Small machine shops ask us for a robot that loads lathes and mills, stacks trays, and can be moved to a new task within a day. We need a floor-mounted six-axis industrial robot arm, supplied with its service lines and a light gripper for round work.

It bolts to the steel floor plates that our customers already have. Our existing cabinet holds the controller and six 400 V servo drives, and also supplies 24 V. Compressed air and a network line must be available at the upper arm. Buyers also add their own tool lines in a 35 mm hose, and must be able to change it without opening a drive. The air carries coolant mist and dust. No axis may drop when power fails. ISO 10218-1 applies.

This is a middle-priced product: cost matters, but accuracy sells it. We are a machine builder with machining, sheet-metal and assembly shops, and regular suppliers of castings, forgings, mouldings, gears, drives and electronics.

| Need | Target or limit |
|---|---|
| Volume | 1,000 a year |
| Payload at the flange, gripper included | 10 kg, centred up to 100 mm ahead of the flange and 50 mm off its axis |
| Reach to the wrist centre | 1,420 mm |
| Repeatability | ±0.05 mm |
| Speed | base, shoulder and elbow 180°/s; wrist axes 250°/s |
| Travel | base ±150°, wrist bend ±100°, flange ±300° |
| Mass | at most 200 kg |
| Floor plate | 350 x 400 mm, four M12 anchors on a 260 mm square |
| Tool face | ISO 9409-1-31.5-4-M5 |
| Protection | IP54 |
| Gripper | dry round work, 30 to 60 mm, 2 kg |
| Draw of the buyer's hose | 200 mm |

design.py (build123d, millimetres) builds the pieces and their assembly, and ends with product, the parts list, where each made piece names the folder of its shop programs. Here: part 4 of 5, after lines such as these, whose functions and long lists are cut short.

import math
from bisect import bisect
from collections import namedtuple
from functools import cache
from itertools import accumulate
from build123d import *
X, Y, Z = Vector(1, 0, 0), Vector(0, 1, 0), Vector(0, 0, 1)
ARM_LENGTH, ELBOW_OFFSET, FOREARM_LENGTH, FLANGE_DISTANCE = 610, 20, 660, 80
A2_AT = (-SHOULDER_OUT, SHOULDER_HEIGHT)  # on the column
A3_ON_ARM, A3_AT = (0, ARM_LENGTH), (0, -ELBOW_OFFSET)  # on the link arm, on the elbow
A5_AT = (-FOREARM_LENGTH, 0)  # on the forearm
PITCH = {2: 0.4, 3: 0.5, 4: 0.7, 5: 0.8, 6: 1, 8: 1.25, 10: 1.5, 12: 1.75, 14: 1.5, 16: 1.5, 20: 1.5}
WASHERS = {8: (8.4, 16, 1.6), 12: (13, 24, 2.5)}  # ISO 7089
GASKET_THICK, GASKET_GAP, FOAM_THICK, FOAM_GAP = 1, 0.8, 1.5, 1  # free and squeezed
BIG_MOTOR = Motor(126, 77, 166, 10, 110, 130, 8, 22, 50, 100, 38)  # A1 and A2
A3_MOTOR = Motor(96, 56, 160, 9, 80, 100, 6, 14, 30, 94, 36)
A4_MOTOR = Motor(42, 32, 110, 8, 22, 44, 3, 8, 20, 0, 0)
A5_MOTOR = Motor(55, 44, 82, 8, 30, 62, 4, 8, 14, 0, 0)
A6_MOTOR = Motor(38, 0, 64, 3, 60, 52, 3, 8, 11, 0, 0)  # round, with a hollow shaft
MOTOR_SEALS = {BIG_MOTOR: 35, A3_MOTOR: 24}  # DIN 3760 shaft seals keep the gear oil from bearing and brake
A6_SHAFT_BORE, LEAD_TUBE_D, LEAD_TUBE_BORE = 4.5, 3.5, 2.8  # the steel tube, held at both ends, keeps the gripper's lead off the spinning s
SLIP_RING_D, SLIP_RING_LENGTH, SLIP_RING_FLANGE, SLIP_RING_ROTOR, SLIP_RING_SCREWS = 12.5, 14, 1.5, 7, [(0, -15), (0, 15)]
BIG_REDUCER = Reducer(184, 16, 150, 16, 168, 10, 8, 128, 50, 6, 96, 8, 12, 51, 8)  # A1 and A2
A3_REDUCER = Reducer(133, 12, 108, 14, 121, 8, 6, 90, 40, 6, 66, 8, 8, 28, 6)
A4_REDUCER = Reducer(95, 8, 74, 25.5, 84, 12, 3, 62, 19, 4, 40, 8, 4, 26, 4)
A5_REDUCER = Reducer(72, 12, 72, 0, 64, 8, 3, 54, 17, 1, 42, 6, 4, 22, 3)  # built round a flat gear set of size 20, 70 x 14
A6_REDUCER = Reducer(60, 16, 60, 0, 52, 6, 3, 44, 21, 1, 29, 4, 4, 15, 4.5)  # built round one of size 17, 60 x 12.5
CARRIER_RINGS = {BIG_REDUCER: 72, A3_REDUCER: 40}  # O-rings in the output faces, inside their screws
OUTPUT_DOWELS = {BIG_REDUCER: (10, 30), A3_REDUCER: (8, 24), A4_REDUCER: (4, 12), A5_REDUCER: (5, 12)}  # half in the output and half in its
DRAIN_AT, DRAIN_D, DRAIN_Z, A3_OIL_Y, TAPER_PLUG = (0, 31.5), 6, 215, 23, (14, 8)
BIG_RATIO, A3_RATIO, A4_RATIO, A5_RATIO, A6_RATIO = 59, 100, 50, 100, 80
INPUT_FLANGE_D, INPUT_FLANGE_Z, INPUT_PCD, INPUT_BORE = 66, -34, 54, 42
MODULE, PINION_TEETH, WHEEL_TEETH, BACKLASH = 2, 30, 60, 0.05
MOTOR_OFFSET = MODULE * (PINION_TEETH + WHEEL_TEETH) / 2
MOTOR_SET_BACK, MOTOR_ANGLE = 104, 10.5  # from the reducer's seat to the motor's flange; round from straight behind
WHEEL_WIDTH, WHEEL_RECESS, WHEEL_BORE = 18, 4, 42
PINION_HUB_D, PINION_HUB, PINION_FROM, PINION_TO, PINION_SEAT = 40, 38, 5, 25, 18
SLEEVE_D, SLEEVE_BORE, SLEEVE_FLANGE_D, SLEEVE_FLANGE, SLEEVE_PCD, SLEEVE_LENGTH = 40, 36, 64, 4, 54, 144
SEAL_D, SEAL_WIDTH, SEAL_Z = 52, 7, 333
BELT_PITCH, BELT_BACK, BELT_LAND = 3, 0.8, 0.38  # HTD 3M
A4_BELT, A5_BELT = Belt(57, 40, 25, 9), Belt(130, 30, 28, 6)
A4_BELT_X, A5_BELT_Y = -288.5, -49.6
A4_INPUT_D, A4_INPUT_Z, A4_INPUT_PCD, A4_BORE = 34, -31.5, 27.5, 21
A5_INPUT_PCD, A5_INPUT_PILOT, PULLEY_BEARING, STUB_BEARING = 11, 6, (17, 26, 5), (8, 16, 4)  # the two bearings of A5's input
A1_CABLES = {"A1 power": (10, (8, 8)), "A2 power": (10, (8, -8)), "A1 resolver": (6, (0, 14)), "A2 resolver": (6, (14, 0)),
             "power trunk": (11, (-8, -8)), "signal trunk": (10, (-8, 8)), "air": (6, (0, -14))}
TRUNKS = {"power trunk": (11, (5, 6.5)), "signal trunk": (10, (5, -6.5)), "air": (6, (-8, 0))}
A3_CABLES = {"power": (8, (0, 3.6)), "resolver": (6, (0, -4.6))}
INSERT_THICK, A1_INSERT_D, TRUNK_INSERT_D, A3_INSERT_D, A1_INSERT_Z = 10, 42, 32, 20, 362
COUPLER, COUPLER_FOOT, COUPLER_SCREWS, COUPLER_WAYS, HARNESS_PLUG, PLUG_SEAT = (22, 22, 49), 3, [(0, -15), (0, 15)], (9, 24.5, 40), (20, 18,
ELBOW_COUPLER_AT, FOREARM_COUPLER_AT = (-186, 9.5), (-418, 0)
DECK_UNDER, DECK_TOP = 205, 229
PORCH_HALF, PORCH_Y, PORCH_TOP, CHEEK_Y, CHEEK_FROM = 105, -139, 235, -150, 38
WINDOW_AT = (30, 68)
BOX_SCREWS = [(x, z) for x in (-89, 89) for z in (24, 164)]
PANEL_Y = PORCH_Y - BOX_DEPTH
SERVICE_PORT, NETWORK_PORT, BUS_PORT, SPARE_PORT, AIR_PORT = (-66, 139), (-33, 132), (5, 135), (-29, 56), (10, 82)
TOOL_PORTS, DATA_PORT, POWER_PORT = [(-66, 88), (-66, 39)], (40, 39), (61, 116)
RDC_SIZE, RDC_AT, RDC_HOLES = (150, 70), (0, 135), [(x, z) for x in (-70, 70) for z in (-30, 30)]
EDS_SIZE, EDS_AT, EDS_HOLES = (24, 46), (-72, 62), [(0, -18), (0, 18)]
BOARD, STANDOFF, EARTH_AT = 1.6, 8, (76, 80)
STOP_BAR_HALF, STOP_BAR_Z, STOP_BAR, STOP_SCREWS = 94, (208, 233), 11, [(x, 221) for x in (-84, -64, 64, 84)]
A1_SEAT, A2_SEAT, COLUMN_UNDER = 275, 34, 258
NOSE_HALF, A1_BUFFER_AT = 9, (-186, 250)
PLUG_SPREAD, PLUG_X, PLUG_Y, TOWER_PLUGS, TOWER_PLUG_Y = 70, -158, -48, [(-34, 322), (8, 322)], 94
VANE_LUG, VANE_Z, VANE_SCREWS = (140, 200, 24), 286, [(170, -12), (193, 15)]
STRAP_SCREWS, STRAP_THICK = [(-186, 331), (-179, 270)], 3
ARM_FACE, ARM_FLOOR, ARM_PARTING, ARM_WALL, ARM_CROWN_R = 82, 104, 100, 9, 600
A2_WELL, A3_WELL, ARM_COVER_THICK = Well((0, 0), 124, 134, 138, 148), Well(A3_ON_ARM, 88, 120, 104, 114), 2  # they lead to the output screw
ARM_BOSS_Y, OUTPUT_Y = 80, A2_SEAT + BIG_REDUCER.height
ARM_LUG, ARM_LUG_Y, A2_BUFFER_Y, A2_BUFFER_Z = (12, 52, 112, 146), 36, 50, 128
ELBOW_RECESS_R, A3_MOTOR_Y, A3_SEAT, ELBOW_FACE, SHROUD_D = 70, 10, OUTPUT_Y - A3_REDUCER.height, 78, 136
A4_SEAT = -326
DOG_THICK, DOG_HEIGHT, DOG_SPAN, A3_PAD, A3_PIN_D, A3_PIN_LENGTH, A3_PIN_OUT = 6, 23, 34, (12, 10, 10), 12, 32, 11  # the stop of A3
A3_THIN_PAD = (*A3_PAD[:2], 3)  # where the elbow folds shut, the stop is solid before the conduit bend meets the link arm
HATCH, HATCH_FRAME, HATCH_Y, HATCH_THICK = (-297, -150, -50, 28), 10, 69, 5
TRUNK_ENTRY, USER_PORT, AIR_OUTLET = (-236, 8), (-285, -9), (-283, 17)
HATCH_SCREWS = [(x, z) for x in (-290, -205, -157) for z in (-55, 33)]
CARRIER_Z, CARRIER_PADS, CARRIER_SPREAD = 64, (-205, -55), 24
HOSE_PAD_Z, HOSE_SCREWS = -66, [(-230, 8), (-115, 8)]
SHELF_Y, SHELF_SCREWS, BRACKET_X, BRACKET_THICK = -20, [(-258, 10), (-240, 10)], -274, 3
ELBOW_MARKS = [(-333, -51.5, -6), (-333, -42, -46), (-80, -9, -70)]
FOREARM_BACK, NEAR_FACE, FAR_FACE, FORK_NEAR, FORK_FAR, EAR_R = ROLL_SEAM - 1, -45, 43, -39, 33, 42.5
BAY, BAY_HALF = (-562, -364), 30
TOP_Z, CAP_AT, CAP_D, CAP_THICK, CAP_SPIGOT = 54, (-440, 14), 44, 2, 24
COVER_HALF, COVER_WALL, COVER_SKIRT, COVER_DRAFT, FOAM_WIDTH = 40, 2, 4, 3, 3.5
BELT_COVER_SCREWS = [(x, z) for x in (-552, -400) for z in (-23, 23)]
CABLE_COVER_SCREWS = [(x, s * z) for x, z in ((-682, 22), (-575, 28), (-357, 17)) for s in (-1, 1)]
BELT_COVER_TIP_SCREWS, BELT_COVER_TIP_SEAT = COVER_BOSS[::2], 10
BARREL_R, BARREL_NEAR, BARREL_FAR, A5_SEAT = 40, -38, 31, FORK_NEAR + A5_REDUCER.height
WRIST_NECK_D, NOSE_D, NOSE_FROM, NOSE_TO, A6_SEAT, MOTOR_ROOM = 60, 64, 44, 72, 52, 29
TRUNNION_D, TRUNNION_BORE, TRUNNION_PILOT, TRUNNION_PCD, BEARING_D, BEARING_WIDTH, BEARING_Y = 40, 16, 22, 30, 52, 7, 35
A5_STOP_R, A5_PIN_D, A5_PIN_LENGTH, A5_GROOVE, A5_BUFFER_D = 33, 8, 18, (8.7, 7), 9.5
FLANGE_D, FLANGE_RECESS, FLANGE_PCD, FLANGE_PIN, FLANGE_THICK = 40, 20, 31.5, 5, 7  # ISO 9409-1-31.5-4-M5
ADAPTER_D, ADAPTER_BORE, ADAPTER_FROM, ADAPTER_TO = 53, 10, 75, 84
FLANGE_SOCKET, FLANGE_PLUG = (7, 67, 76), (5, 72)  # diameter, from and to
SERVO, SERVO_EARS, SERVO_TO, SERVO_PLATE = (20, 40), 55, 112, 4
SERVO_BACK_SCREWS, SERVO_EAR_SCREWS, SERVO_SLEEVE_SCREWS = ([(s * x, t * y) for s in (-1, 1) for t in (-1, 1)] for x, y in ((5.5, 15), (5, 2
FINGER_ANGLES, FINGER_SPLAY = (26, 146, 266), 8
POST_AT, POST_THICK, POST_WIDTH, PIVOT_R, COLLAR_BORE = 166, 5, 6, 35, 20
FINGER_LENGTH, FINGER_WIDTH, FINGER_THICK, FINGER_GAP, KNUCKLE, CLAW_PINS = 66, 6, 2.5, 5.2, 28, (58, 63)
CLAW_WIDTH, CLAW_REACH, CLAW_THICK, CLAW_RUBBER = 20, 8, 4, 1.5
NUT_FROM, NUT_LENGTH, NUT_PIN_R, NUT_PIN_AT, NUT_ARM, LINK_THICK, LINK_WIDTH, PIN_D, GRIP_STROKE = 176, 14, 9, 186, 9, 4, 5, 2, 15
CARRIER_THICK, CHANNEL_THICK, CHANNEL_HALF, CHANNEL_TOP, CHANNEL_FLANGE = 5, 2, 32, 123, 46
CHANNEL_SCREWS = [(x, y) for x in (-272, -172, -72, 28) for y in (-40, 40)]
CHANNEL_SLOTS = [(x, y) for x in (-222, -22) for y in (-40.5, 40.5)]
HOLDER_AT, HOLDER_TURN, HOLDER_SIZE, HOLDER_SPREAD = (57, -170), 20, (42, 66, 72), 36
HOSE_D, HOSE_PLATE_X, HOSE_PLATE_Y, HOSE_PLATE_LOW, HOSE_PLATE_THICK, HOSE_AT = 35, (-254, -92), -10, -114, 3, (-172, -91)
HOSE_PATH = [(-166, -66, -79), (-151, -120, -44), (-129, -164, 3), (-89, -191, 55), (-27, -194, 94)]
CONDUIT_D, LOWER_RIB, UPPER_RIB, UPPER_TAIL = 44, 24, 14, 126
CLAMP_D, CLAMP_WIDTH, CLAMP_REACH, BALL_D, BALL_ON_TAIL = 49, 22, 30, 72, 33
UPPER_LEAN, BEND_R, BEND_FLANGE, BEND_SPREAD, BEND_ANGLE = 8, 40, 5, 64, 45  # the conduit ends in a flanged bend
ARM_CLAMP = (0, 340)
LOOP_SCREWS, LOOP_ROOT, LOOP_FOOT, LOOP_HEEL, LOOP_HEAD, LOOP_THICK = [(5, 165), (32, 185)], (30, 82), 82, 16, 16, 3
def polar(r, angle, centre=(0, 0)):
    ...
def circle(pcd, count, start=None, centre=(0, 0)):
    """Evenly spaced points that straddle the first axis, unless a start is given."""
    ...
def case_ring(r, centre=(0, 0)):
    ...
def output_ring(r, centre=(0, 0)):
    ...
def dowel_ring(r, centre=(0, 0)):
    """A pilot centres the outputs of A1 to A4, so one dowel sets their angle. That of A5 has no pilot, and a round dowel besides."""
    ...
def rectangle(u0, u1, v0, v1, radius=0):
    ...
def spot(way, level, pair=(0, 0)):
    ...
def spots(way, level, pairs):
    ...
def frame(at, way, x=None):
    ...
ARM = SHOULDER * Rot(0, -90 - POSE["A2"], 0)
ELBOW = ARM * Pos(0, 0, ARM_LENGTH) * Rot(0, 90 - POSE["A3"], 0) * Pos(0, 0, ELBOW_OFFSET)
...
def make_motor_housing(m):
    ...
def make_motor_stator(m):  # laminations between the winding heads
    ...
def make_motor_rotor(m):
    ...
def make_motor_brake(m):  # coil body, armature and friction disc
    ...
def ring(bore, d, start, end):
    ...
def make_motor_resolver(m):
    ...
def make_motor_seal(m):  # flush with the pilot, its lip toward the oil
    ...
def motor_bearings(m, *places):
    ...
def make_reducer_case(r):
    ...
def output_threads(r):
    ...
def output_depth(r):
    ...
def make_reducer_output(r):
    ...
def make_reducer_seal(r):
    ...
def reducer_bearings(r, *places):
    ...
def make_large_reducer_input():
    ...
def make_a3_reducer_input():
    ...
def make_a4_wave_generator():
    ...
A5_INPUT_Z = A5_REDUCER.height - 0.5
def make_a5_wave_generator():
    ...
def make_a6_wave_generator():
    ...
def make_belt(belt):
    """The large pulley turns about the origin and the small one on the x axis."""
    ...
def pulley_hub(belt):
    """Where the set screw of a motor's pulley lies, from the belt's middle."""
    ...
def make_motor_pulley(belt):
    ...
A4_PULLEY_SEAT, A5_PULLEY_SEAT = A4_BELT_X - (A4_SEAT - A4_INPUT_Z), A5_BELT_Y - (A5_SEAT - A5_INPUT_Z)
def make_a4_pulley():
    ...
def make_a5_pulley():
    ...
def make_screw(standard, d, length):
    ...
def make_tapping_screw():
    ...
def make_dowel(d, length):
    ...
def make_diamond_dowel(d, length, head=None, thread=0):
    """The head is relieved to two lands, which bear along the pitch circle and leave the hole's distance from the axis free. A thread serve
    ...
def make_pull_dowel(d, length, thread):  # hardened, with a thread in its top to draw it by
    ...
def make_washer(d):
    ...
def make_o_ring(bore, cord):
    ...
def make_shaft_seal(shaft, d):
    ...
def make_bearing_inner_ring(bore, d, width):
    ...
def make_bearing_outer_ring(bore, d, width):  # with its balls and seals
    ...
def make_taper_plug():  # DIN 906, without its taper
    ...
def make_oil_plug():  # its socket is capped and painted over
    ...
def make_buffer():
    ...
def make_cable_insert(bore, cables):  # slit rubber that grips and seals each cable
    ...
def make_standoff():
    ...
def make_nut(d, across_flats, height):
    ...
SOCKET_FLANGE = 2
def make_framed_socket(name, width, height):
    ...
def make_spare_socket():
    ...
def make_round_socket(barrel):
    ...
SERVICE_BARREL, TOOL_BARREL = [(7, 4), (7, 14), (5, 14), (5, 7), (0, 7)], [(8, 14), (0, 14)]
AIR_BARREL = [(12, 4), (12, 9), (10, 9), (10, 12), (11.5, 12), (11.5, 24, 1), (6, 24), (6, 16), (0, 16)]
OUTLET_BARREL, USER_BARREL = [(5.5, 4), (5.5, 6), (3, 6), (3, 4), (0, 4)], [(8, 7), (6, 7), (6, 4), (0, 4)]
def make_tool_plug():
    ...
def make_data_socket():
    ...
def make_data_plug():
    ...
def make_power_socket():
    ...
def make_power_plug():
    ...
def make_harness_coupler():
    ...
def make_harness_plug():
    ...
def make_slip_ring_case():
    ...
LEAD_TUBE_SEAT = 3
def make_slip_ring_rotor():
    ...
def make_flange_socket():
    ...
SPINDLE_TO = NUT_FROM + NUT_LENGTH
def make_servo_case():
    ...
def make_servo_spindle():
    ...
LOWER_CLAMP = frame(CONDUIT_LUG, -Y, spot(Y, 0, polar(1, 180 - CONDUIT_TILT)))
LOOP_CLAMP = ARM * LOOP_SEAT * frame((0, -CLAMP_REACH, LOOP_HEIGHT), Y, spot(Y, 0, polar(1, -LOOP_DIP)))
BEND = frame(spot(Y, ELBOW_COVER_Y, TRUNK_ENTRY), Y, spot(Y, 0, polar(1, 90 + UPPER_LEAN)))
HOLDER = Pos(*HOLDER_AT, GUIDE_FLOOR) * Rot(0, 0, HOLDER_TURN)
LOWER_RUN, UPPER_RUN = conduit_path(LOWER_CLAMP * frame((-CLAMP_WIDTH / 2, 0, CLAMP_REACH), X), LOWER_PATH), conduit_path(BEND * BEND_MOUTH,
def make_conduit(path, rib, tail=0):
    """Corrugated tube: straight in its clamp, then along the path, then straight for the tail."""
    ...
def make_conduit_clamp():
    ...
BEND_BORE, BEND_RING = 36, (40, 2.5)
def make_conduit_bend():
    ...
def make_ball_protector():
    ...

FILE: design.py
def make_swivel_holder():
    deep, wide, high = HOLDER_SIZE
    with BuildPart() as holder:
        slab(rectangle(-wide / 2, wide / 2, 0, high, 5), X, -deep / 2, deep / 2)
        chamfer([e for face in holder.faces().filter_by(Axis.X) for e in face.edges()], 1.5)
        for way in (X, -X):  # the ball in its socket
            turned([(23, deep / 2), (29, deep / 2), (26, deep / 2 - 5)], (0, 0, high / 2), way, Mode.SUBTRACT)
        rod(HOSE_D, -deep, deep, (0, 0, high / 2), X, mode=Mode.SUBTRACT)
        machine(drilled("threads", -Z, 0, circle(HOLDER_SPREAD, 2, 90), 5, 10))
    return holder.part


def make_tool_hose():
    start, end, way = spot(Y, HOSE_PLATE_Y, HOSE_AT), (HOLDER * Pos(-HOLDER_SIZE[0] / 2 - 1, 0, HOLDER_SIZE[2] / 2)).position, HOLDER.x_axis.direction
    with BuildPart() as hose:
        with BuildLine():
            Spline(start - Y * 4, *HOSE_PATH, end, tangents=(-Y, way), tangent_scalars=(1, 1))
        with BuildSketch(Plane(start - Y * 4, z_dir=-Y)):
            Circle(HOSE_D / 2)
            Circle(HOSE_D / 2 - 3, mode=Mode.SUBTRACT)
        sweep()
        rod(HOSE_D, 0, HOLDER_SIZE[0], end, way, HOSE_D - 6)
        turned([(7, -11), (10, -11), (10, 0), (HOSE_D / 2, 0), (HOSE_D / 2, 4), (7, 4)], start, -Y)  # bulkhead fitting
    return hose.part


# ======== Places
A1_UNIT, A2_UNIT = frame((0, 0, A1_SEAT), -Z), frame(spot(Y, A2_SEAT, A2_AT), Y)
A3_UNIT, A4_UNIT = ELBOW * frame(spot(Y, A3_SEAT, A3_AT), Y), ELBOW * frame((A4_SEAT, 0, 0), -X)
A5_UNIT, A5_OUTPUT = WRIST * frame((0, A5_SEAT, 0), -Y), ELBOW * frame(spot(Y, A5_SEAT, A5_AT), -Y, Z)
A6_UNIT, A6_OUTPUT = WRIST * frame((-A6_SEAT, 0, 0), -X), TOOL * Pos(0, 0, A6_SEAT)
BIG_UNITS, BIG_OUTPUTS = [A1_UNIT, A2_UNIT], [A1_UNIT, ARM * frame(spot(Y, A2_SEAT), Y)]
BIG_ROTORS = [unit * Pos(*polar(MOTOR_OFFSET, s * MOTOR_ANGLE), -MOTOR_SET_BACK) for unit, s in zip(BIG_UNITS, (-1, 1))]
BIG_MOTORS = [BIG_ROTORS[0] * Rot(0, 0, 90), BIG_ROTORS[1]]
IN_MESH = [rotor * Rot(0, 0, s * MOTOR_ANGLE * (1 + WHEEL_TEETH / PINION_TEETH) + 180 / PINION_TEETH) for rotor, s in zip(BIG_ROTORS, (-1, 1))]
PINIONS = [rotor * Pos(0, 0, BIG_MOTOR.reach) for rotor in IN_MESH]
WHEELS = [unit * Pos(0, 0, INPUT_FLANGE_Z + WHEEL_RECESS - WHEEL_WIDTH) for unit in BIG_UNITS]
MOTOR_3, MOTOR_4 = ELBOW * frame(spot(Y, A3_MOTOR_Y, A3_AT), Y, -Z), ELBOW * frame(spot(X, BRACKET_X + BRACKET_THICK, A4_MOTOR_AT), -X)
MOTOR_5 = ELBOW * frame(spot(Y, FORK_NEAR, A5_MOTOR_AT), -Y)
PULLEY_4, PULLEY_5 = ELBOW * frame(spot(X, A4_BELT_X, A4_MOTOR_AT), -X), ELBOW * frame(spot(Y, A5_BELT_Y, A5_MOTOR_AT), -Y)
BELT_4, BELT_5 = ELBOW * frame((A4_BELT_X, 0, 0), -X), ELBOW * frame(spot(Y, A5_BELT_Y, A5_AT), -Y)
FLANGE_FACE, GUIDE = TOOL * Pos(0, 0, FLANGE_DISTANCE), ELBOW * Pos(0, 0, GUIDE_FLOOR)
HANDS = [TOOL * Rot(0, 0, a) for a in FINGER_ANGLES]
FINGERS = [hand * frame((PIVOT_R, 0, POST_AT), Y, spot(Y, 0, polar(1, 90 - FINGER_SPLAY))) for hand in HANDS]
LINKS = [hand * frame((NUT_PIN_R, 0, NUT_PIN_AT), Y, spot(Y, 0, KNUCKLE_AT) - Vector(NUT_PIN_R, 0, NUT_PIN_AT)) for hand in HANDS]
CLAMPS = [LOWER_CLAMP, LOOP_CLAMP, ARM * frame(spot(Y, ARM_CLAMP_Y, ARM_CLAMP), Y, Z)]
A3_OUTPUT, STOP_DOG = ARM * frame(spot(Y, A3_SEAT, A3_ON_ARM), Y), A3_UNIT * Pos(0, 0, A3_REDUCER.thick)
A3_PADS = [STOP_DOG * Rot(0, 0, 180 + s * DOG_SPAN / 2) * frame((A3_REDUCER.pcd / 2, 0, DOG_HEIGHT - A3_PAD[1] / 2), Y * s) for s in (-1, 1)]
A1_INSERTS, TRUNK_INSERT = [frame(spot(Y, PORCH_Y, WINDOW_AT), Y), Pos(0, 0, A1_INSERT_Z - INSERT_THICK - 1)], ELBOW * frame(spot(Y, ELBOW_COVER_Y + 4, TRUNK_ENTRY), -Y)
A3_INSERT = ELBOW * frame(MOTOR_3_WAY.at[0] - MOTOR_3_WAY.way * 20, MOTOR_3_WAY.way)
COUPLERS = [ELBOW * frame(spot(Y, HATCH_Y + GASKET_GAP, ELBOW_COUPLER_AT), -Y), ELBOW * frame(spot(Y, FORK_NEAR, FOREARM_COUPLER_AT), Y, -X)]
HARNESS_PLUGS = [coupler * Pos(PLUG_SEAT, 0, level) for coupler in COUPLERS for level in COUPLER_WAYS]  # of A4, A3 and the wrist; of A6, the gripper and A5
SLIP_RING, TOP_CAP = WRIST * frame(spot(X, A6_MOTOR.length - A6_SEAT), X), ELBOW * Pos(*CAP_AT, TOP_Z - 1)
WRIST_BEARING, WRIST_BEARING_AT, PULLEY_BEARING_AT = (TRUNNION_D, BEARING_D, BEARING_WIDTH), WRIST * frame((0, BEARING_Y, 0), Y), ELBOW * frame(spot(Y, NEAR_FACE, A5_AT), Y)
BASE = Location()


def seats(link, way, level, pairs):
    return [link * frame(at, way) for at in spots(way, level, pairs)]


def on_panel(at):
    return frame(spot(Y, PANEL_Y, at), -Y)


def on_big(places, way, level, pairs):
    return [seat for place in places for seat in seats(place, way, level, pairs)]


OIL_PLUGS = seats(BASE, -Y, PLUG_Y, DRUM_PLUGS) + seats(BASE, Y, TOWER_PLUG_Y, TOWER_PLUGS)
BUFFERS = [*(frame(spot(Y, s * NOSE_HALF, A1_BUFFER_AT), Y * s) for s in (-1, 1)), *(ARM * frame((x, A2_BUFFER_Y, A2_BUFFER_Z), way) for x, way in zip(ARM_LUG, (-X, X)))]
MARKS = [Pos(*VANE_MARK, VANE_Z + STRAP_THICK), *seats(ARM, -Y, ARM_LUG_Y, [A2_MARK]), *(ELBOW * frame(at, -Y) for at in ELBOW_MARKS), *seats(ELBOW, -Y, NEAR_FACE, [WRIST_MARK]),
         *seats(BASE, Y, EAR_MARK_Y, [EAR_MARK]), *seats(ELBOW, Y, A3_MARK_Y, [A3_MARK])]
TAPER_PLUGS = [frame((0, DRAIN_Y, DRAIN_Z), Y), *(ELBOW * frame(*plug) for plug in A3_PLUGS)]


def dowels(r, *outputs):
    return on_big(outputs, Z, r.height - OUTPUT_DOWELS[r][1] / 2, dowel_ring(r))


# Each set of screws: standard, thread, length and seats
SCREWS = {
    "Large case screw": ("ISO4762", 8, 30, on_big(BIG_UNITS, Z, BIG_REDUCER.thick, case_ring(BIG_REDUCER))),
    "Large output screw": ("ISO4762", 12, 40, on_big(BIG_OUTPUTS, Z, ARM_FLOOR + WASHERS[12][2] - A2_SEAT, output_ring(BIG_REDUCER))),
    "Large motor screw": ("ISO4762", 8, 20, on_big(BIG_MOTORS, -Z, -BIG_MOTOR.flange, circle(BIG_MOTOR.pcd, 4))),
    "Centre gear screw": ("ISO4762", 5, 20, on_big(WHEELS, -Z, 0, circle(INPUT_PCD, 6))),
    "Pinion screw": ("ISO4762", 6, 30, on_big(PINIONS, Z, PINION_SEAT, [(0, 0)])),
    "Sleeve screw": ("ISO4762", 4, 10, seats(BASE, -Z, DECK_UNDER - SLEEVE_FLANGE, circle(SLEEVE_PCD, 3))),
    "Stop bracket screw": ("ISO4762", 8, 16, seats(BASE, -Y, PORCH_Y - 7, STOP_SCREWS)),
    "Box screw": ("ISO4762", 4, 50, seats(BASE, -Y, PANEL_Y + 12, BOX_SCREWS)),
    "Socket screw": ("ISO4762", 3, 6, seats(BASE, -Y, PANEL_Y - SOCKET_FLANGE, SOCKET_SCREWS)),
    "Earth screw": ("ISO4762", 5, 8, seats(BASE, -Y, PORCH_Y - 1.6, [EARTH_AT])),
    "Board screw": ("ISO4762", 3, 6, seats(BASE, -Y, PORCH_Y - STANDOFF - BOARD, STANDOFFS)),
    "Strap screw": ("ISO7380", 4, 10, seats(BASE, -Y, -NOSE_HALF - STRAP_THICK, STRAP_SCREWS)),
    "Vane screw": ("ISO7380", 5, 10, seats(BASE, Z, VANE_Z + STRAP_THICK, VANE_SCREWS)),
    "Arm cover screw": ("ISO7380", 4, 10, [seat for well in (A2_WELL, A3_WELL) for seat in seats(ARM, Y, well.level + ARM_COVER_THICK, well_screws(well, well.at))]),
    "A3 output screw": ("ISO4762", 8, 35, seats(ARM, Y, ARM_FLOOR + WASHERS[8][2], output_ring(A3_REDUCER, A3_ON_ARM))),
    "A3 case screw": ("ISO4762", 6, 30, seats(STOP_DOG, Z, DOG_THICK, case_ring(A3_REDUCER))),
    "A3 motor screw": ("ISO4762", 6, 20, seats(MOTOR_3, -Z, -A3_MOTOR.flange, circle(A3_MOTOR.pcd, 4))),
    "A4 case screw": ("ISO4762", 3, 16, seats(A4_UNIT, Z, A4_REDUCER.thick, case_ring(A4_REDUCER))),
    "A4 output screw": ("ISO4762", 4, 25, seats(ELBOW, -X, BAY[1], output_ring(A4_REDUCER))),
    "A4 pulley screw": ("ISO4762", 3, 12, seats(A4_UNIT, -Z, A4_INPUT_Z - 8, circle(A4_INPUT_PCD, 6))),
    "A4 motor screw": ("ISO4762", 3, 8, seats(ELBOW, -X, BRACKET_X, A4_MOTOR_SCREWS)),
    "Motor bracket screw": ("ISO4762", 5, 12, seats(ELBOW, Y, SHELF_Y + BRACKET_THICK, SHELF_SCREWS)),
    "Pulley set screw": ("ISO4026", 3, 4, [place * frame((7.3, 0, pulley_hub(belt)), X) for place, belt in ((PULLEY_4, A4_BELT), (PULLEY_5, A5_BELT))]),
    "Elbow cover screw": ("ISO7380", 4, 12, seats(ELBOW, Y, ELBOW_COVER_Y, HATCH_SCREWS)),
    "Bend screw": ("ISO4762", 5, 10, seats(ELBOW, Y, ELBOW_COVER_Y + BEND_FLANGE, BEND_SCREWS)),
    "Coupler screw": ("ISO4762", 3, 8, on_big(COUPLERS, Z, COUPLER_FOOT, COUPLER_SCREWS)),
    "A5 case screw": ("ISO4762", 3, 16, seats(A5_UNIT, Z, A5_REDUCER.thick, case_ring(A5_REDUCER))),
    "A5 output screw": ("ISO10642", 4, 12, seats(ELBOW, -Y, NEAR_FACE, A5_OUTPUT_SCREWS)),
    "A5 pulley screw": ("ISO4762", 3, 16, seats(BELT_5, Z, A5_PULLEY_SEAT + 11, circle(A5_INPUT_PCD, 4))),
    "A5 motor screw": ("ISO4762", 4, 12, seats(ELBOW, -Y, NEAR_FACE, A5_MOTOR_SCREWS)),
    "Trunnion screw": ("ISO10642", 3, 20, seats(WRIST, Y, BARREL_FAR + TRUNNION_TOP, circle(TRUNNION_PCD, 4))),
    "Cable cover screw": ("ISO4762", 3, 8, seats(ELBOW, Y, FAR_FACE + FOAM_GAP + COVER_WALL, CABLE_COVER_SCREWS)),
    "Belt cover tip screw": ("ISO10642", 3, 16, seats(ELBOW, -Y, NEAR_FACE - FOAM_GAP - BELT_COVER_TIP_SEAT, BELT_COVER_TIP_SCREWS)),
    "Slip ring screw": ("ISO4762", 3, 6, seats(SLIP_RING, Z, SLIP_RING_FLANGE, SLIP_RING_SCREWS)),
    "A6 case screw": ("ISO4762", 3, 25, seats(A6_UNIT, Z, A6_REDUCER.thick, case_ring(A6_REDUCER))),
    "Flange screw": ("ISO4762", 4, 10, seats(FLANGE_FACE, Z, -4.2, FLANGE_SCREWS)),
    "Adapter screw": ("ISO10642", 5, 10, seats(TOOL, Z, ADAPTER_TO, circle(FLANGE_PCD, 2, 0))),
    "Servo back screw": ("ISO10642", 3, 10, seats(FLANGE_FACE, -Z, 0, SERVO_BACK_SCREWS)),
    "Servo ear screw": ("ISO4762", 3, 8, seats(TOOL, Z, STEM_FROM, SERVO_EAR_SCREWS)),
    "Stem screw": ("ISO10642", 3, 10, seats(TOOL, -Z, SERVO_TO, SERVO_SLEEVE_SCREWS)),
    "Cage locking screw": ("ISO10642", 3, 10, [HANDS[0] * frame(lock.at[0], lock.way) for lock in CAGE_LOCKS]),
    "Spindle stop screw": ("ISO7380", 3, 6, [TOOL * Pos(0, 0, SPINDLE_TO + 0.5)]),
    "Carrier front screw": ("ISO4762", 6, 16, seats(GUIDE, Z, 0, CARRIER_FRONT)),
    "Carrier rear screw": ("ISO10642", 6, 16, seats(GUIDE, Z, 0, CARRIER_REAR)),
    "Guide block screw": ("ISO10642", 5, 12, seats(ELBOW, -Z, CARRIER_Z, BLOCK_SCREWS + HOLDER_SCREWS)),
    "Channel screw": ("ISO7380", 4, 6, seats(GUIDE, Z, CHANNEL_THICK, CHANNEL_SCREWS)),
    "Channel slot screw": ("ISO7380", 5, 8, seats(GUIDE, Z, CHANNEL_THICK, CHANNEL_SLOTS)),
    "Hose plate screw": ("ISO4762", 5, 10, seats(ELBOW, -Z, HOSE_PAD_Z - HOSE_PLATE_THICK, HOSE_SCREWS)),
    "Conduit bracket screw": ("ISO4762", 6, 16, seats(ARM, Y, ARM_CLAMP_Y + LOOP_THICK, LOOP_SCREWS)),
}


def copies(piece, places):
    return [place * piece for place in places]


def screws(name):
    return copies(make_screw(*SCREWS[name][:3]), SCREWS[name][3])


def under(name):
    """The places of the washers under that set of screws."""
    return [seat * Pos(0, 0, -WASHERS[SCREWS[name][1]][2]) for seat in SCREWS[name][3]]


if __name__ == "__main__":
    assembly = Compound(children=[
        BASE * make_pedestal(),  # Pedestal-1
        BASE * make_stop_bracket(),  # Stop bracket-1
        BASE * make_connector_box(),  # Connector box-1
        frame((0, PORCH_Y, 0), -Y) * make_box_gasket(),  # Box gasket-1
        *copies(make_standoff(), seats(BASE, -Y, PORCH_Y, STANDOFFS)),  # Standoff
        frame(spot(Y, PORCH_Y - STANDOFF, RDC_AT), -Y) * make_converter_board(),  # Converter board-1
        frame(spot(Y, PORCH_Y - STANDOFF, EDS_AT), -Y) * make_memory_board(),  # Memory board-1
        on_panel(SERVICE_PORT) * make_round_socket(SERVICE_BARREL),  # Service socket-1
        on_panel(AIR_PORT) * make_round_socket(AIR_BARREL),  # Air coupling-1
        on_panel(NETWORK_PORT) * make_framed_socket("Network", 20, 20),  # Network socket-1
        on_panel(BUS_PORT) * make_framed_socket("Bus", 32, 21),  # Bus socket-1
        on_panel(SPARE_PORT) * make_spare_socket(),  # Spare socket-1
        *copies(make_round_socket(TOOL_BARREL), map(on_panel, TOOL_PORTS)),  # Tool socket
        *copies(make_tool_plug(), map(on_panel, TOOL_PORTS)),  # Tool plug
        on_panel(DATA_PORT) * make_data_socket(),  # Data socket-1
        on_panel(DATA_PORT) * make_data_plug(),  # Data plug-1
        on_panel(POWER_PORT) * make_power_socket(),  # Power socket-1
        on_panel(POWER_PORT) * make_power_plug(),  # Power plug-1
        Pos(0, 0, DECK_UNDER) * make_cable_sleeve(),  # Cable sleeve-1
        BASE * make_column(),  # Column-1
        Pos(0, 0, SEAL_Z) * make_shaft_seal(SLEEVE_D, SEAL_D),  # Sleeve seal-1
        frame((0, -NOSE_HALF, 0), -Y) * make_stop_strap(),  # Stop strap-1
        Pos(0, 0, VANE_Z) * make_zero_vane(),  # Zero vane-1
        *copies(make_oil_plug(), OIL_PLUGS),  # Oil plug
        *copies(make_buffer(), BUFFERS),  # Buffer
        *copies(make_zero_mark(), MARKS),  # Zero mark
        *copies(make_drive_pinion(), PINIONS),  # Drive pinion
        *copies(make_centre_gear(), WHEELS),  # Centre gear
        *copies(make_motor_housing(BIG_MOTOR), BIG_MOTORS),  # Large motor housing
        *copies(make_motor_stator(BIG_MOTOR), BIG_MOTORS),  # Large motor stator
        *copies(make_motor_brake(BIG_MOTOR), BIG_MOTORS),  # Large motor brake
        *copies(make_motor_resolver(BIG_MOTOR), BIG_MOTORS),  # Large motor resolver
        *copies(make_motor_rotor(BIG_MOTOR), IN_MESH),  # Large motor rotor
        *motor_bearings(BIG_MOTOR, *BIG_MOTORS),  # Large motor bearing
        *copies(make_motor_seal(BIG_MOTOR), on_big(BIG_MOTORS, -Z, pilot_length(BIG_MOTOR), [(0, 0)])),  # Large motor seal
        *copies(make_reducer_case(BIG_REDUCER), BIG_UNITS),  # Large reducer case
        *copies(make_reducer_output(BIG_REDUCER), BIG_OUTPUTS),  # Large reducer output
        *copies(make_reducer_seal(BIG_REDUCER), BIG_UNITS),  # Large reducer seal
        *copies(make_large_reducer_input(), BIG_UNITS),  # Large reducer input
        *reducer_bearings(BIG_REDUCER, *BIG_UNITS),  # Large reducer bearing
        MOTOR_3 * make_motor_housing(A3_MOTOR),  # A3 motor housing-1
        MOTOR_3 * make_motor_stator(A3_MOTOR),  # A3 motor stator-1
        MOTOR_3 * make_motor_brake(A3_MOTOR),  # A3 motor brake-1
        MOTOR_3 * make_motor_resolver(A3_MOTOR),  # A3 motor resolver-1
        MOTOR_3 * make_motor_rotor(A3_MOTOR),  # A3 motor rotor-1
        *motor_bearings(A3_MOTOR, MOTOR_3),  # A3 motor bearing
        MOTOR_3 * frame(spot(Z, pilot_length(A3_MOTOR)), -Z) * make_motor_seal(A3_MOTOR),  # A3 motor seal-1
        A3_UNIT * make_reducer_case(A3_REDUCER),  # A3 reducer case-1
        ARM * frame(spot(Y, A3_SEAT, A3_ON_ARM), Y) * make_reducer_output(A3_REDUCER),  # A3 reducer output-1
        A3_UNIT * make_reducer_seal(A3_REDUCER),  # A3 reducer seal-1
        A3_UNIT * Rot(0, 0, 90) * make_a3_reducer_input(),  # A3 reducer input-1
        *reducer_bearings(A3_REDUCER, A3_UNIT),  # A3 reducer bearing
        MOTOR_4 * make_motor_housing(A4_MOTOR),  # A4 motor housing-1
        MOTOR_4 * make_motor_stator(A4_MOTOR),  # A4 motor stator-1
        MOTOR_4 * make_motor_brake(A4_MOTOR),  # A4 motor brake-1
        MOTOR_4 * make_motor_resolver(A4_MOTOR),  # A4 motor resolver-1
        MOTOR_4 * make_motor_rotor(A4_MOTOR),  # A4 motor rotor-1
        *motor_bearings(A4_MOTOR, MOTOR_4),  # A4 motor bearing
        A4_UNIT * make_reducer_case(A4_REDUCER),  # A4 reducer case-1
        A4_UNIT * make_reducer_output(A4_REDUCER),  # A4 reducer output-1
        A4_UNIT * make_reducer_seal(A4_REDUCER),  # A4 reducer seal-1
        A4_UNIT * make_a4_wave_generator(),  # A4 reducer input-1
        *reducer_bearings(A4_REDUCER, A4_UNIT),  # A4 reducer bearing
        MOTOR_5 * make_motor_housing(A5_MOTOR),  # A5 motor housing-1
        MOTOR_5 * make_motor_stator(A5_MOTOR),  # A5 motor stator-1
        MOTOR_5 * make_motor_brake(A5_MOTOR),  # A5 motor brake-1
        MOTOR_5 * make_motor_resolver(A5_MOTOR),  # A5 motor resolver-1
        MOTOR_5 * make_motor_rotor(A5_MOTOR),  # A5 motor rotor-1
        *motor_bearings(A5_MOTOR, MOTOR_5),  # A5 motor bearing
        A5_UNIT * make_reducer_case(A5_REDUCER),  # A5 reducer case-1
        A5_OUTPUT * make_reducer_output(A5_REDUCER),  # A5 reducer output-1
        A5_UNIT * make_reducer_seal(A5_REDUCER),  # A5 reducer seal-1
        A5_OUTPUT * make_a5_wave_generator(),  # A5 reducer input-1
        *reducer_bearings(A5_REDUCER, A5_UNIT),  # A5 reducer bearing
        A6_UNIT * make_motor_housing(A6_MOTOR),  # A6 motor housing-1
        A6_UNIT * make_motor_stator(A6_MOTOR),  # A6 motor stator-1
        A6_UNIT * make_motor_brake(A6_MOTOR),  # A6 motor brake-1
        A6_UNIT * make_motor_resolver(A6_MOTOR),  # A6 motor resolver-1
        A6_UNIT * make_motor_rotor(A6_MOTOR),  # A6 motor rotor-1
        *motor_bearings(A6_MOTOR, A6_UNIT),  # A6 motor bearing
        A6_UNIT * make_reducer_case(A6_REDUCER),  # A6 reducer case-1
        A6_OUTPUT * make_reducer_output(A6_REDUCER),  # A6 reducer output-1
        A6_UNIT * make_reducer_seal(A6_REDUCER),  # A6 reducer seal-1
        A6_UNIT * make_a6_wave_generator(),  # A6 reducer input-1
        *reducer_bearings(A6_REDUCER, A6_UNIT),  # A6 reducer bearing
        *[unit * Pos(0, 0, -7) * make_o_ring(146, 2.5) for unit in BIG_UNITS],  # Large case O-ring
        *[motor * Pos(0, 0, 3.2) * make_o_ring(107, 2) for motor in BIG_MOTORS],  # Large pilot O-ring
        A3_UNIT * Pos(0, 0, -7) * make_o_ring(104, 2.5),  # A3 case O-ring-1

        MOTOR_3 * Pos(0, 0, 3.2) * make_o_ring(77, 2),  # A3 pilot O-ring-1
        *[place * Pos(0, 0, BIG_REDUCER.height - 0.75) * make_o_ring(CARRIER_RINGS[BIG_REDUCER], 2.5) for place in BIG_OUTPUTS],  # Large carrier O-ring
        A3_UNIT * Pos(0, 0, A3_REDUCER.height - 0.75) * make_o_ring(CARRIER_RINGS[A3_REDUCER], 2.5),  # A3 carrier O-ring-1
        Pos(0, 0, DECK_UNDER + 1.7) * make_o_ring(SLEEVE_D, 2.5),  # Sleeve O-ring-1
        *copies(make_taper_plug(), TAPER_PLUGS),  # Taper plug
        *copies(make_diamond_dowel(*OUTPUT_DOWELS[BIG_REDUCER]), dowels(BIG_REDUCER, *BIG_OUTPUTS)),  # Large dowel
        *copies(make_diamond_dowel(*OUTPUT_DOWELS[A3_REDUCER]), dowels(A3_REDUCER, A3_OUTPUT)),  # A3 dowel
        *copies(make_diamond_dowel(*OUTPUT_DOWELS[A4_REDUCER]), dowels(A4_REDUCER, A4_UNIT)),  # A4 dowel
        *copies(make_washer(12), under("Large output screw")),  # Large output washer
        *copies(make_washer(8), under("A3 output screw")),  # A3 output washer
        *copies(make_cable_insert(A1_INSERT_D, A1_CABLES), A1_INSERTS),  # Cable insert
        TRUNK_INSERT * make_cable_insert(TRUNK_INSERT_D, TRUNKS),  # Trunk insert-1
        A3_INSERT * make_cable_insert(A3_INSERT_D, A3_CABLES),  # A3 cable insert-1
        *copies(make_harness_coupler(), COUPLERS),  # Harness coupler
        *copies(make_harness_plug(), HARNESS_PLUGS),  # Harness plug
        frame(spot(Y, PORCH_Y, EARTH_AT), -Y) * ring(5.3, 10, 0, 1),  # Earth lug-1
        frame(spot(Y, PORCH_Y - 1, EARTH_AT), -Y) * ring(5.3, 10, 0, 0.6),  # Earth washer-1
        WRIST * frame((0, BARREL_FAR, 0), Y) * ring(TRUNNION_BORE - 2, TRUNNION_BORE - 0.05, -2, TRUNNION_TOP - 2),  # Trunnion bush-1
        WRIST * frame((0, BARREL_FAR, 0), Y) * ring(TRUNNION_D + 0.1, TRUNNION_D + 3, 0, BEARING_Y - BARREL_FAR - 0.05),  # Bearing spacer-1
        SLIP_RING * make_slip_ring_case(),  # Slip ring case-1
        SLIP_RING * make_slip_ring_rotor(),  # Slip ring rotor-1
        TOOL * ring(LEAD_TUBE_BORE, LEAD_TUBE_D, A6_SEAT - A6_MOTOR.length - LEAD_TUBE_SEAT, FLANGE_SOCKET[1] + LEAD_TUBE_SEAT),  # Lead tube-1
        TOOL * make_flange_socket(),  # Flange socket-1
        ARM * make_link_arm(),  # Link arm-1
        ARM * frame(spot(Y, A2_WELL.level), Y) * make_arm_cover(),  # Arm cover-1
        ARM * frame(spot(Y, A3_WELL.level, A3_ON_ARM), Y) * make_small_arm_cover(),  # Small arm cover-1
        ELBOW * make_elbow_housing(),  # Elbow housing-1
        STOP_DOG * make_stop_dog(),  # Stop dog-1
        A3_PADS[0] * make_block(A3_THIN_PAD),  # A3 thin buffer-1
        A3_PADS[1] * make_block(A3_PAD),  # A3 buffer-1
        ARM * frame(spot(Y, ARM_BOSS_Y + A3_PIN_LENGTH - A3_PIN_OUT, A3_STOP), -Y) * make_pull_dowel(A3_PIN_D, A3_PIN_LENGTH, 6),  # A3 stop pin-1
        ELBOW * frame((0, HATCH_Y + GASKET_THICK, 0), -Y) * make_elbow_gasket(),  # Elbow gasket-1
        ELBOW * frame((0, ELBOW_COVER_Y, 0), -Y) * make_elbow_cover(),  # Elbow cover-1
        ELBOW * frame(spot(Y, ELBOW_COVER_Y, USER_PORT), Y) * make_round_socket(USER_BARREL),  # User socket-1
        ELBOW * frame(spot(Y, ELBOW_COVER_Y, AIR_OUTLET), Y) * make_round_socket(OUTLET_BARREL),  # Air outlet-1
        ELBOW * BEND * make_conduit_bend(),  # Conduit bend-1
        ELBOW * BEND * Pos(0, 0, 0.75) * make_o_ring(*BEND_RING),  # Bend O-ring-1
        ELBOW * make_motor_bracket(),  # Motor bracket-1
        PULLEY_4 * make_motor_pulley(A4_BELT),  # A4 small pulley-1
        BELT_4 * make_a4_pulley(),  # A4 large pulley-1
        BELT_4 * Rot(0, 0, 45) * make_belt(A4_BELT),  # A4 belt-1
        ELBOW * frame((BAY[1], 0, 0), X) * make_cable_liner(),  # Cable liner-1
        ELBOW * make_forearm(),  # Forearm-1
        ELBOW * frame((0, NEAR_FACE, 0), -Y) * make_belt_cover_seal(),  # Belt cover seal-1
        ELBOW * frame((0, NEAR_FACE - FOAM_GAP, 0), -Y) * make_belt_cover(),  # Belt cover-1
        *copies(make_tapping_screw(), seats(ELBOW, Y, FORK_NEAR, BELT_COVER_SCREWS)),  # Belt cover screw
        ELBOW * frame((0, FAR_FACE, 0), Y) * make_cable_cover_seal(),  # Cable cover seal-1
        ELBOW * frame((0, FAR_FACE + FOAM_GAP, 0), Y) * make_cable_cover(),  # Cable cover-1
        TOP_CAP * make_top_cap(),  # Top cap-1
        TOP_CAP * Pos(0, 0, sum(CAP_GROOVE[1:]) / 2) * make_o_ring(*CAP_RING),  # Cap O-ring-1
        PULLEY_5 * make_motor_pulley(A5_BELT),  # A5 small pulley-1
        BELT_5 * make_a5_pulley(),  # A5 large pulley-1
        BELT_5 * make_belt(A5_BELT),  # A5 belt-1
        PULLEY_BEARING_AT * make_bearing_inner_ring(*PULLEY_BEARING),  # Pulley bearing inner ring-1
        PULLEY_BEARING_AT * make_bearing_outer_ring(*PULLEY_BEARING),  # Pulley bearing outer ring-1
        A5_UNIT * ring(*STUB_BEARING[:2], 0, STUB_BEARING[2]),  # A5 reducer input bearing-1
        dowels(A5_REDUCER, A5_OUTPUT)[0] * make_pull_dowel(*OUTPUT_DOWELS[A5_REDUCER], 3),  # A5 dowel-1
        dowels(A5_REDUCER, A5_OUTPUT)[1] * make_diamond_dowel(*OUTPUT_DOWELS[A5_REDUCER], thread=3),  # A5 diamond dowel-1
        ELBOW * frame(spot(Y, FAR_FACE - A5_PIN_LENGTH, A5_STOP_PIN), Y) * make_pull_dowel(A5_PIN_D, A5_PIN_LENGTH, 5),  # A5 stop pin-1
        *copies(ring(0, A5_BUFFER_D, 0, A5_GROOVE[1]), seats(WRIST, Y, BARREL_FAR - A5_GROOVE[1], [polar(A5_STOP_R, s * A5_STOP_SWING) for s in (-1, 1)])),  # A5 buffer
        WRIST * make_wrist_body(),  # Wrist body-1
        WRIST * frame((0, BARREL_FAR, 0), Y) * make_trunnion(),  # Trunnion-1
        WRIST_BEARING_AT * make_bearing_inner_ring(*WRIST_BEARING),  # Wrist bearing inner ring-1
        WRIST_BEARING_AT * make_bearing_outer_ring(*WRIST_BEARING),  # Wrist bearing outer ring-1
        FLANGE_FACE * make_tool_flange(),  # Tool flange-1
        FLANGE_FACE * Pos(*FLANGE_DOWEL, -FLANGE_THICK - FLANGE_DOWEL_HEAD) * Rot(0, 0, FLANGE_DOWEL_ANGLE) * make_diamond_dowel(FLANGE_DOWEL_D, 2 * FLANGE_DOWEL_HEAD),  # Tool dowel-1
        FLANGE_FACE * Pos(*FLANGE_HOLE, -TOOL_PIN_HEAD) * Rot(0, 0, FLANGE_PIN_ANGLE) * make_diamond_dowel(FLANGE_PIN, TOOL_PIN_LENGTH, TOOL_PIN_HEAD),  # Gripper dowel-1
        TOOL * make_gripper_adapter(),  # Gripper adapter-1
        TOOL * make_servo_case(),  # Gripper servo case-1
        TOOL * make_servo_spindle(),  # Gripper servo spindle-1
        TOOL * Pos(0, 0, SPINDLE_TO) * ring(3.2, 7, 0, 0.5),  # Spindle stop washer-1
        TOOL * Pos(0, 0, SERVO_TO) * make_servo_plate(),  # Servo plate-1
        TOOL * make_gripper_stem(),  # Gripper stem-1
        HANDS[0] * make_gripper_cage(),  # Gripper cage-1
        HANDS[0] * Pos(0, 0, NUT_FROM) * make_spindle_nut(),  # Spindle nut-1
        *copies(make_finger_bar(), [finger * Pos(0, 0, z) for finger in FINGERS for z in (-FINGER_GAP / 2 - FINGER_THICK, FINGER_GAP / 2)]),  # Finger bar
        *copies(make_claw(), FINGERS),  # Claw
        *copies(make_claw_pad(), [finger * frame((CLAW_PAD + CLAW_THICK / 2, -CLAW_REACH, 0), -Y) for finger in FINGERS]),  # Claw pad
        *copies(make_finger_link(), [link * Pos(0, 0, -LINK_THICK / 2) for link in LINKS]),  # Finger link
        *[finger * Pos(*at, -5) * make_dowel(PIN_D, 10) for finger in FINGERS for at in FINGER_PINS],  # Finger pin
        *[link * Pos(0, 0, -4) * make_dowel(PIN_D, 8) for link in LINKS],  # Link pin
        ELBOW * Pos(0, 0, CARRIER_Z) * make_carrier_plate(),  # Carrier plate-1
        GUIDE * make_guide_channel(),  # Guide channel-1
        *copies(make_guide_block(), [GUIDE * Pos(x, 0, 0) * Rot(0, 0, turn) for x, turn in zip(BLOCK_X, (0, 180))]),  # Guide block
        GUIDE * Pos(SLIDER_X, 0, 0.1) * make_guide_slider(),  # Guide slider-1
        ELBOW * frame((SPRING_X, 0, GUIDE_AXIS), X) * make_return_spring(),  # Return spring-1
        ELBOW * HOLDER * make_swivel_holder(),  # Swivel holder-1
        ELBOW * make_hose_plate(),  # Hose plate-1
        ELBOW * make_tool_hose(),  # Tool hose-1
        ELBOW * frame(spot(Y, HOSE_PLATE_Y + HOSE_PLATE_THICK, HOSE_AT), Y) * make_nut(20, 24, 5),  # Hose nut-1
        *copies(make_conduit_clamp(), CLAMPS),  # Conduit clamp
        ARM * LOOP_SEAT * make_conduit_bracket(),  # Conduit bracket-1
        LOOP_CLAMP * frame(spot(Z, -LOOP_THICK), -Z) * make_nut(8, 13, 4),  # Conduit clamp nut-1
        BASE * make_conduit(LOWER_RUN, LOWER_RIB),  # Lower conduit-1
        ELBOW * make_conduit(UPPER_RUN, UPPER_RIB, UPPER_TAIL),  # Upper conduit-1
        ELBOW * frame(UPPER_RUN @ 1 + (UPPER_RUN % 1) * BALL_ON_TAIL, UPPER_RUN % 1) * make_ball_protector(),  # Ball protector-1
        *screws("Large case screw"),  # Large case screw
        *screws("Large output screw"),  # Large output screw
        *screws("Large motor screw"),  # Large motor screw
        *screws("Centre gear screw"),  # Centre gear screw
        *screws("Pinion screw"),  # Pinion screw
        *screws("Sleeve screw"),  # Sleeve screw
        *screws("Stop bracket screw"),  # Stop bracket screw
        *screws("Box screw"),  # Box screw
        *screws("Socket screw"),  # Socket screw
        *screws("Board screw"),  # Board screw
        *screws("Strap screw"),  # Strap screw
        *screws("Vane screw"),  # Vane screw
        *screws("Arm cover screw"),  # Arm cover screw
        *screws("A3 output screw"),  # A3 output screw
        *screws("Earth screw"),  # Earth screw
        *screws("A3 case screw"),  # A3 case screw
        *screws("A3 motor screw"),  # A3 motor screw
        *screws("A4 case screw"),  # A4 case screw
        *screws("A4 output screw"),  # A4 output screw
        *screws("A4 pulley screw"),  # A4 pulley screw
        *screws("A4 motor screw"),  # A4 motor screw
        *screws("Motor bracket screw"),  # Motor bracket screw
        *screws("Pulley set screw"),  # Pulley set screw
        *screws("Elbow cover screw"),  # Elbow cover screw
        *screws("Bend screw"),  # Bend screw
        *screws("Coupler screw"),  # Coupler screw
        *screws("A5 case screw"),  # A5 case screw
        *screws("A5 output screw"),  # A5 output screw
        *screws("A5 pulley screw"),  # A5 pulley screw
        *screws("A5 motor screw"),  # A5 motor screw
        *screws("Trunnion screw"),  # Trunnion screw
        *screws("Cable cover screw"),  # Cable cover screw
        *screws("Belt cover tip screw"),  # Belt cover tip screw
        *screws("Slip ring screw"),  # Slip ring screw
        *screws("A6 case screw"),  # A6 case screw
        *screws("Flange screw"),  # Flange screw
        *screws("Adapter screw"),  # Adapter screw
        *screws("Servo back screw"),  # Servo back screw
        *screws("Servo ear screw"),  # Servo ear screw
        *screws("Stem screw"),  # Stem screw
        *screws("Cage locking screw"),  # Cage locking screw
        *screws("Spindle stop screw"),  # Spindle stop screw
        *screws("Carrier front screw"),  # Carrier front screw
        *screws("Carrier rear screw"),  # Carrier rear screw
        *screws("Guide block screw"),  # Guide block screw
        *screws("Channel screw"),  # Channel screw
        *screws("Channel slot screw"),  # Channel slot screw
        *screws("Hose plate screw"),  # Hose plate screw
        *screws("Conduit bracket screw"),  # Conduit bracket screw
    ])

    def every(name, first=1, last=None):
        return [f"{name}-{k}" for k in range(first, (last or len(SCREWS[name][3])) + 1)]

    def sets(*names):
        return [copy for name in names for copy in every(name)]

    def half_of(name, k):
        """The screws of that set that belong to A1 or to A2."""
        count = len(SCREWS[name][3]) // 2
        return every(name, count * (k - 1) + 1, count * k)

    def motor_case(size, k=1):
        return [f"{size} motor {part}-{k}" for part in ("housing", "stator", "brake", "resolver")] + every(f"{size} motor bearing", 2 * k - 1, 2 * k) + [f"{size} motor seal-{k}"] * (size in ("Large", "A3"))

    def reducer_case(size, k=1):
        count = 2 if size in ("Large", "A3") else 1
        return [f"{size} reducer case-{k}", f"{size} reducer seal-{k}"] + every(f"{size} reducer bearing", count * (k - 1) + 1, count * k) + ["A5 reducer input bearing-1"] * (size == "A5")

    def point(link, *at):
        return [round(v, 3) for v in (link * Pos(*at)).position]

    def along(link, way=Z):
        return [round(v, 6) for v in ((link * Pos(*way)).position - link.position).normalized()]

    def made(name, material, finish):
        return {name: {"folder": name.lower().replace(" ", "_"), "material": material, "finish": finish}}

    def bought(name, material, finish, grams, threads=(), **more):
        return {"bought": name, "material": material, "finish": finish, "grams": grams, **({"threads": list(threads)} if threads else {}), **more}

    def threads(d, pairs, start, end, male=False):
        return [{"male": male, "d": d, "pitch": PITCH[d], "from": [*p, start], "to": [*p, end]} for p in pairs]

    def stud(d, start, end, male=True):
        return threads(d, [(0, 0)], start, end, male)

    def motor_pieces(size, m, rating, grams):
        name = f"AC servo motor {m.square}, {rating}, with 24 V spring brake and resolver"
        holes = () if m.can else threads(m.screw, circle(m.pcd, 4), 0, -m.flange) if m.flat else threads(3, SLIP_RING_SCREWS, -m.length, 6 - m.length)
        return {f"{size} motor housing": bought(name, "aluminium", "#2b2b2b paint", 0.38 * grams, holes),
                f"{size} motor stator": bought(name, "electrical steel", "copper", 0.3 * grams),
                f"{size} motor rotor": bought(name, "steel", "bright steel", 0.165 * grams, stud(6, m.reach, m.reach - 16, False) if m is BIG_MOTOR else ()),
                f"{size} motor brake": bought(name, "steel", "zinc steel", 0.1 * grams),
                f"{size} motor resolver": bought(name, "electrical steel", "grey steel", 0.025 * grams),
                f"{size} motor bearing": bought(name, "bearing steel", "bright steel", 0.01 * grams),
                **({f"{size} motor seal": bought(name, "rubber FKM", "brown rubber", 0.0007 * grams)} if m in MOTOR_SEALS else {})}

    def reducer_pieces(size, r, name, grams, input_threads=(), finish="grey steel"):
        return {f"{size} reducer case": bought(name, "alloy steel", finish, 0.44 * grams),
                f"{size} reducer output": bought(name, "alloy steel", "bright steel", 0.44 * grams, threads(r.out_screw, output_threads(r), r.height, r.height - output_depth(r))),
                f"{size} reducer input": bought(name, "alloy steel", "blackened steel", (0.04 if size == "A6" else 0.06) * grams, input_threads),
                f"{size} reducer bearing": bought(name, "bearing steel", "bright steel", 0.013 * grams),
                f"{size} reducer seal": bought(name, "rubber FKM", "brown rubber", 0.002 * grams)}

    def pulley(belt, teeth, bore, grams, set_screw=False):
        hole = [{"male": False, "d": 3, "pitch": 0.5, "from": [4, 0, pulley_hub(belt)], "to": [8, 0, pulley_hub(belt)]}]
        return bought(f"timing pulley HTD 3M, {teeth} teeth, {belt.width} mm belt, {bore}", "aluminium 6061", "aluminium", grams, hole if set_screw else ())

    YELLOW, DARK, GREY, BEIGE, LILAC = "#d2d000 paint", "#4a4a4a paint", "#707070 plastic", "#c4c496 paint", "#b9bed8 plastic"
    CAST_ALLOY, ALLOY, SHEET, GEAR_STEEL = "aluminium A356", "aluminium 6061-T6", "mild steel S235", "case-hardening steel 16MnCr5"
    PAINTED = {**dict.fromkeys(("Strap screw", "Vane screw", "Channel screw", "Channel slot screw", "Belt cover tip screw"), YELLOW), "Socket screw": BEIGE,
               **dict.fromkeys(("Stop bracket screw", "Large motor screw", "A3 motor screw", "Servo ear screw"), "blackened steel")}
    SERVO_NAME, THIN_BEARING = "multi-turn gear servo 40 x 20, metal case, 24 V 8 W, 0.3 N m, 600 rpm, with M6 spindle", "thin section bearing 40 x 52 x 7, radial, C3, sealed, 3.4 kN"
    A5_UNIT_NAME = f"strain wave reducer, built in, flat gear set size 20, {A5_RATIO} to 1, 28 N m, crossed roller bearing"
    pieces = {
        **made("Pedestal", "ductile iron", DARK), **made("Stop bracket", "ductile iron", DARK), **made("Connector box", CAST_ALLOY, BEIGE),
        **made("Box gasket", "rubber NBR", "black rubber"), **made("Converter board", "FR4", "green"), **made("Memory board", "FR4", "green"),
        **made("Cable sleeve", "steel C45", "bright steel"), **made("Column", "ductile iron", YELLOW), **made("Stop strap", SHEET, "#8489a0 paint"),
        **made("Zero vane", SHEET, DARK), **made("Zero mark", "free-cutting steel 11SMnPb30", YELLOW),
        **made("Drive pinion", GEAR_STEEL, "steel"), **made("Centre gear", GEAR_STEEL, "steel"),
        **made("Link arm", CAST_ALLOY, YELLOW), **made("Elbow housing", CAST_ALLOY, YELLOW),
        **made("Arm cover", "aluminium 5052-H32", YELLOW), **made("Small arm cover", "aluminium 5052-H32", YELLOW),
        **made("Elbow gasket", "rubber NBR", "black rubber"), **made("Claw pad", "rubber NBR", "black rubber"),
        **made("Belt cover seal", "foam", "black rubber"), **made("Cable cover seal", "foam", "black rubber"),  # closed-cell EPDM
        **made("Elbow cover", SHEET, "#707070 paint"), **made("Motor bracket", SHEET, "zinc steel"), **made("Cable liner", "acetal (POM)", "white plastic"),
        **made("Forearm", CAST_ALLOY, YELLOW), **made("Belt cover", "ABS", "#d2d000 plastic"), **made("Cable cover", "ABS", "#d2d000 plastic"),
        **made("Top cap", ALLOY, YELLOW), **made("Wrist body", CAST_ALLOY, YELLOW), **made("Trunnion", "steel C45", "bright steel"),
        **made("Tool flange", "alloy steel 42CrMo4", "bright steel"), **made("Gripper adapter", ALLOY, "aluminium"), **made("Servo plate", SHEET, "blackened steel"),
        **made("Gripper stem", ALLOY, "#7d8184 paint"), **made("Gripper cage", ALLOY, "aluminium"), **made("Spindle nut", "brass C360", "nickel"),
        **made("Stop dog", "alloy steel 42CrMo4", "blackened steel"), **made("Finger bar", "alloy steel 42CrMo4", "nickel"),
        **made("Finger link", "stainless steel 304", "stainless steel"), **made("Claw", ALLOY, "#383838 paint"),
        **made("Carrier plate", SHEET, YELLOW), **made("Guide channel", "aluminium 5052-H32", YELLOW), **made("Guide block", ALLOY, YELLOW),
        **made("Guide slider", "acetal (POM)", "white plastic"), **made("Return spring", "spring steel", "steel"), **made("Hose plate", SHEET, DARK),
        **made("Conduit bracket", SHEET, DARK),
        **motor_pieces("Large", BIG_MOTOR, "oil-tight, 400 V 2.4 kW, 6.3 N m", 9000), **motor_pieces("A3", A3_MOTOR, "oil-tight, 400 V 1 kW, 2.2 N m", 5200),
        **motor_pieces("A4", A4_MOTOR, "400 V 200 W, 0.45 N m", 680), **motor_pieces("A5", A5_MOTOR, "400 V 200 W, 0.4 N m", 800),
        **motor_pieces("A6", A6_MOTOR, "hollow shaft, 400 V 150 W, 0.22 N m", 300),
        **reducer_pieces("Large", BIG_REDUCER, f"hollow cycloidal reducer, {BIG_RATIO} to 1, 600 N m, angular-contact main bearings", 9000,
                         threads(5, circle(INPUT_PCD, 6), INPUT_FLANGE_Z, INPUT_FLANGE_Z + 7.7)),
        **reducer_pieces("A3", A3_REDUCER, f"cycloidal reducer, {A3_RATIO} to 1, 245 N m, angular-contact main bearings", 3800),
        **reducer_pieces("A4", A4_REDUCER, f"strain wave reducer, hollow, size 20 with output spigot, {A4_RATIO} to 1, 33 N m, crossed roller bearing", 1400,
                         threads(3, circle(A4_INPUT_PCD, 6), A4_INPUT_Z, A4_INPUT_Z + 5.5)),
        "A5 reducer input bearing": bought(A5_UNIT_NAME, "bearing steel", "bright steel", 3),
        **reducer_pieces("A5", A5_REDUCER, A5_UNIT_NAME, 460, threads(3, circle(A5_INPUT_PCD, 4), A5_INPUT_Z, A5_INPUT_Z - 7)),
        **reducer_pieces("A6", A6_REDUCER, f"strain wave reducer, built in, flat gear set size 17, {A6_RATIO} to 1, 15 N m, crossed roller bearing", 370, finish=YELLOW),
        "A4 small pulley": pulley(A4_BELT, A4_BELT.small, "bore 8", 14, True), "A4 large pulley": pulley(A4_BELT, A4_BELT.large, "flange bore 21", 25),
        "A5 small pulley": pulley(A5_BELT, A5_BELT.small, "bore 8", 11, True), "A5 large pulley": pulley(A5_BELT, A5_BELT.large, "flange hub", 18),
        **{f"{axis} belt": bought(f"timing belt HTD 3M, {belt.width} wide, endless, {belt.teeth * BELT_PITCH} long, {belt.teeth} teeth", "rubber", "black rubber", 5, flexible=True)
           for axis, belt in (("A4", A4_BELT), ("A5", A5_BELT))},
        "Wrist bearing inner ring": bought(THIN_BEARING, "bearing steel", "bright steel", 13), "Wrist bearing outer ring": bought(THIN_BEARING, "bearing steel", "bright steel", 20),
        "Bearing spacer": bought("inner ring spacer 40 x 43 x 4", "steel", "bright steel", 6),
        "Large case O-ring": {"bought": "ORING 146x2.5"}, "Large pilot O-ring": {"bought": "ORING 107x2"},
        "A3 case O-ring": {"bought": "ORING 104x2.5"}, "A3 pilot O-ring": {"bought": "ORING 77x2"},
        "Large carrier O-ring": {"bought": "ORING 72x2.5"}, "A3 carrier O-ring": {"bought": "ORING 40x2.5"}, "Sleeve O-ring": {"bought": "ORING 40x2.5"},
        "Bend O-ring": {"bought": "ORING 40x2.5"}, "Cap O-ring": {"bought": "ORING 21x2"},
        "Pulley bearing inner ring": {"bought": "BEARING 6803"}, "Pulley bearing outer ring": {"bought": "BEARING 6803"},
        "Sleeve seal": bought("rotary shaft seal 40 x 52 x 7, type A, nbr", "rubber NBR", "black rubber", 11),
        "Oil plug": bought("sealed oil plug M20x1.5", "steel", YELLOW, 48, stud(20, 0, -12)),
        "Buffer": bought("polyurethane stop buffer 19 x 14 with M6 stud", "rubber", "#d2d000 plastic", 9, stud(6, 0, -8)),
        "A3 buffer": bought("polyurethane stop buffer 12 x 10 x 10, 90 Shore A", "rubber", "black rubber", 1.5),
        "A3 thin buffer": bought("polyurethane stop buffer 12 x 10 x 3, 90 Shore A", "rubber", "black rubber", 0.45),
        "A5 buffer": bought("polyurethane stop buffer 9.5 x 7, 90 Shore A", "rubber", "black rubber", 0.6),
        "Taper plug": bought("taper oil plug DIN 906 M14x1.5, with thread sealant", "steel", "zinc steel", 8, stud(TAPER_PLUG[0], 0, -TAPER_PLUG[1])),
        "Standoff": bought("board pillar M3, 8 high, with a 6 mm stud", "brass", "brass", 2, stud(3, 0, -6) + stud(3, STANDOFF, STANDOFF - 5.5, False)),
        "Cable insert": bought("slit seven-hole gland insert 42 x 10, strain relief", "rubber", "black rubber", 12),
        "Trunk insert": bought("slit three-hole gland insert 32 x 10, strain relief", "rubber", "black rubber", 7),
        "A3 cable insert": bought("slit two-hole gland insert 20 x 10, strain relief", "rubber", "black rubber", 3),
        "Harness coupler": bought("socket block for three keyed plugs, crimp contacts, 630 V 10 A", "PA6", "black plastic", 16),
        "Harness plug": bought("keyed hybrid plug with locking clip, crimp contacts, 630 V 10 A", "PA6", "black plastic", 7),
        **{f"Slip ring {part}": bought("capsule slip ring 12.5 x 14, 4 ways, 48 V 2 A", "PA6", "black plastic", grams) for part, grams in (("case", 3), ("rotor", 1))},
        "Flange socket": bought("push-in socket 7 x 9, 4 poles, 48 V 2 A", "PA6", "black plastic", 0.5),
        "User socket": bought("round panel socket M16, 8 poles, network and field bus, 30 V 0.5 A", "brass", "nickel", 20, stud(16, 0, -12)),
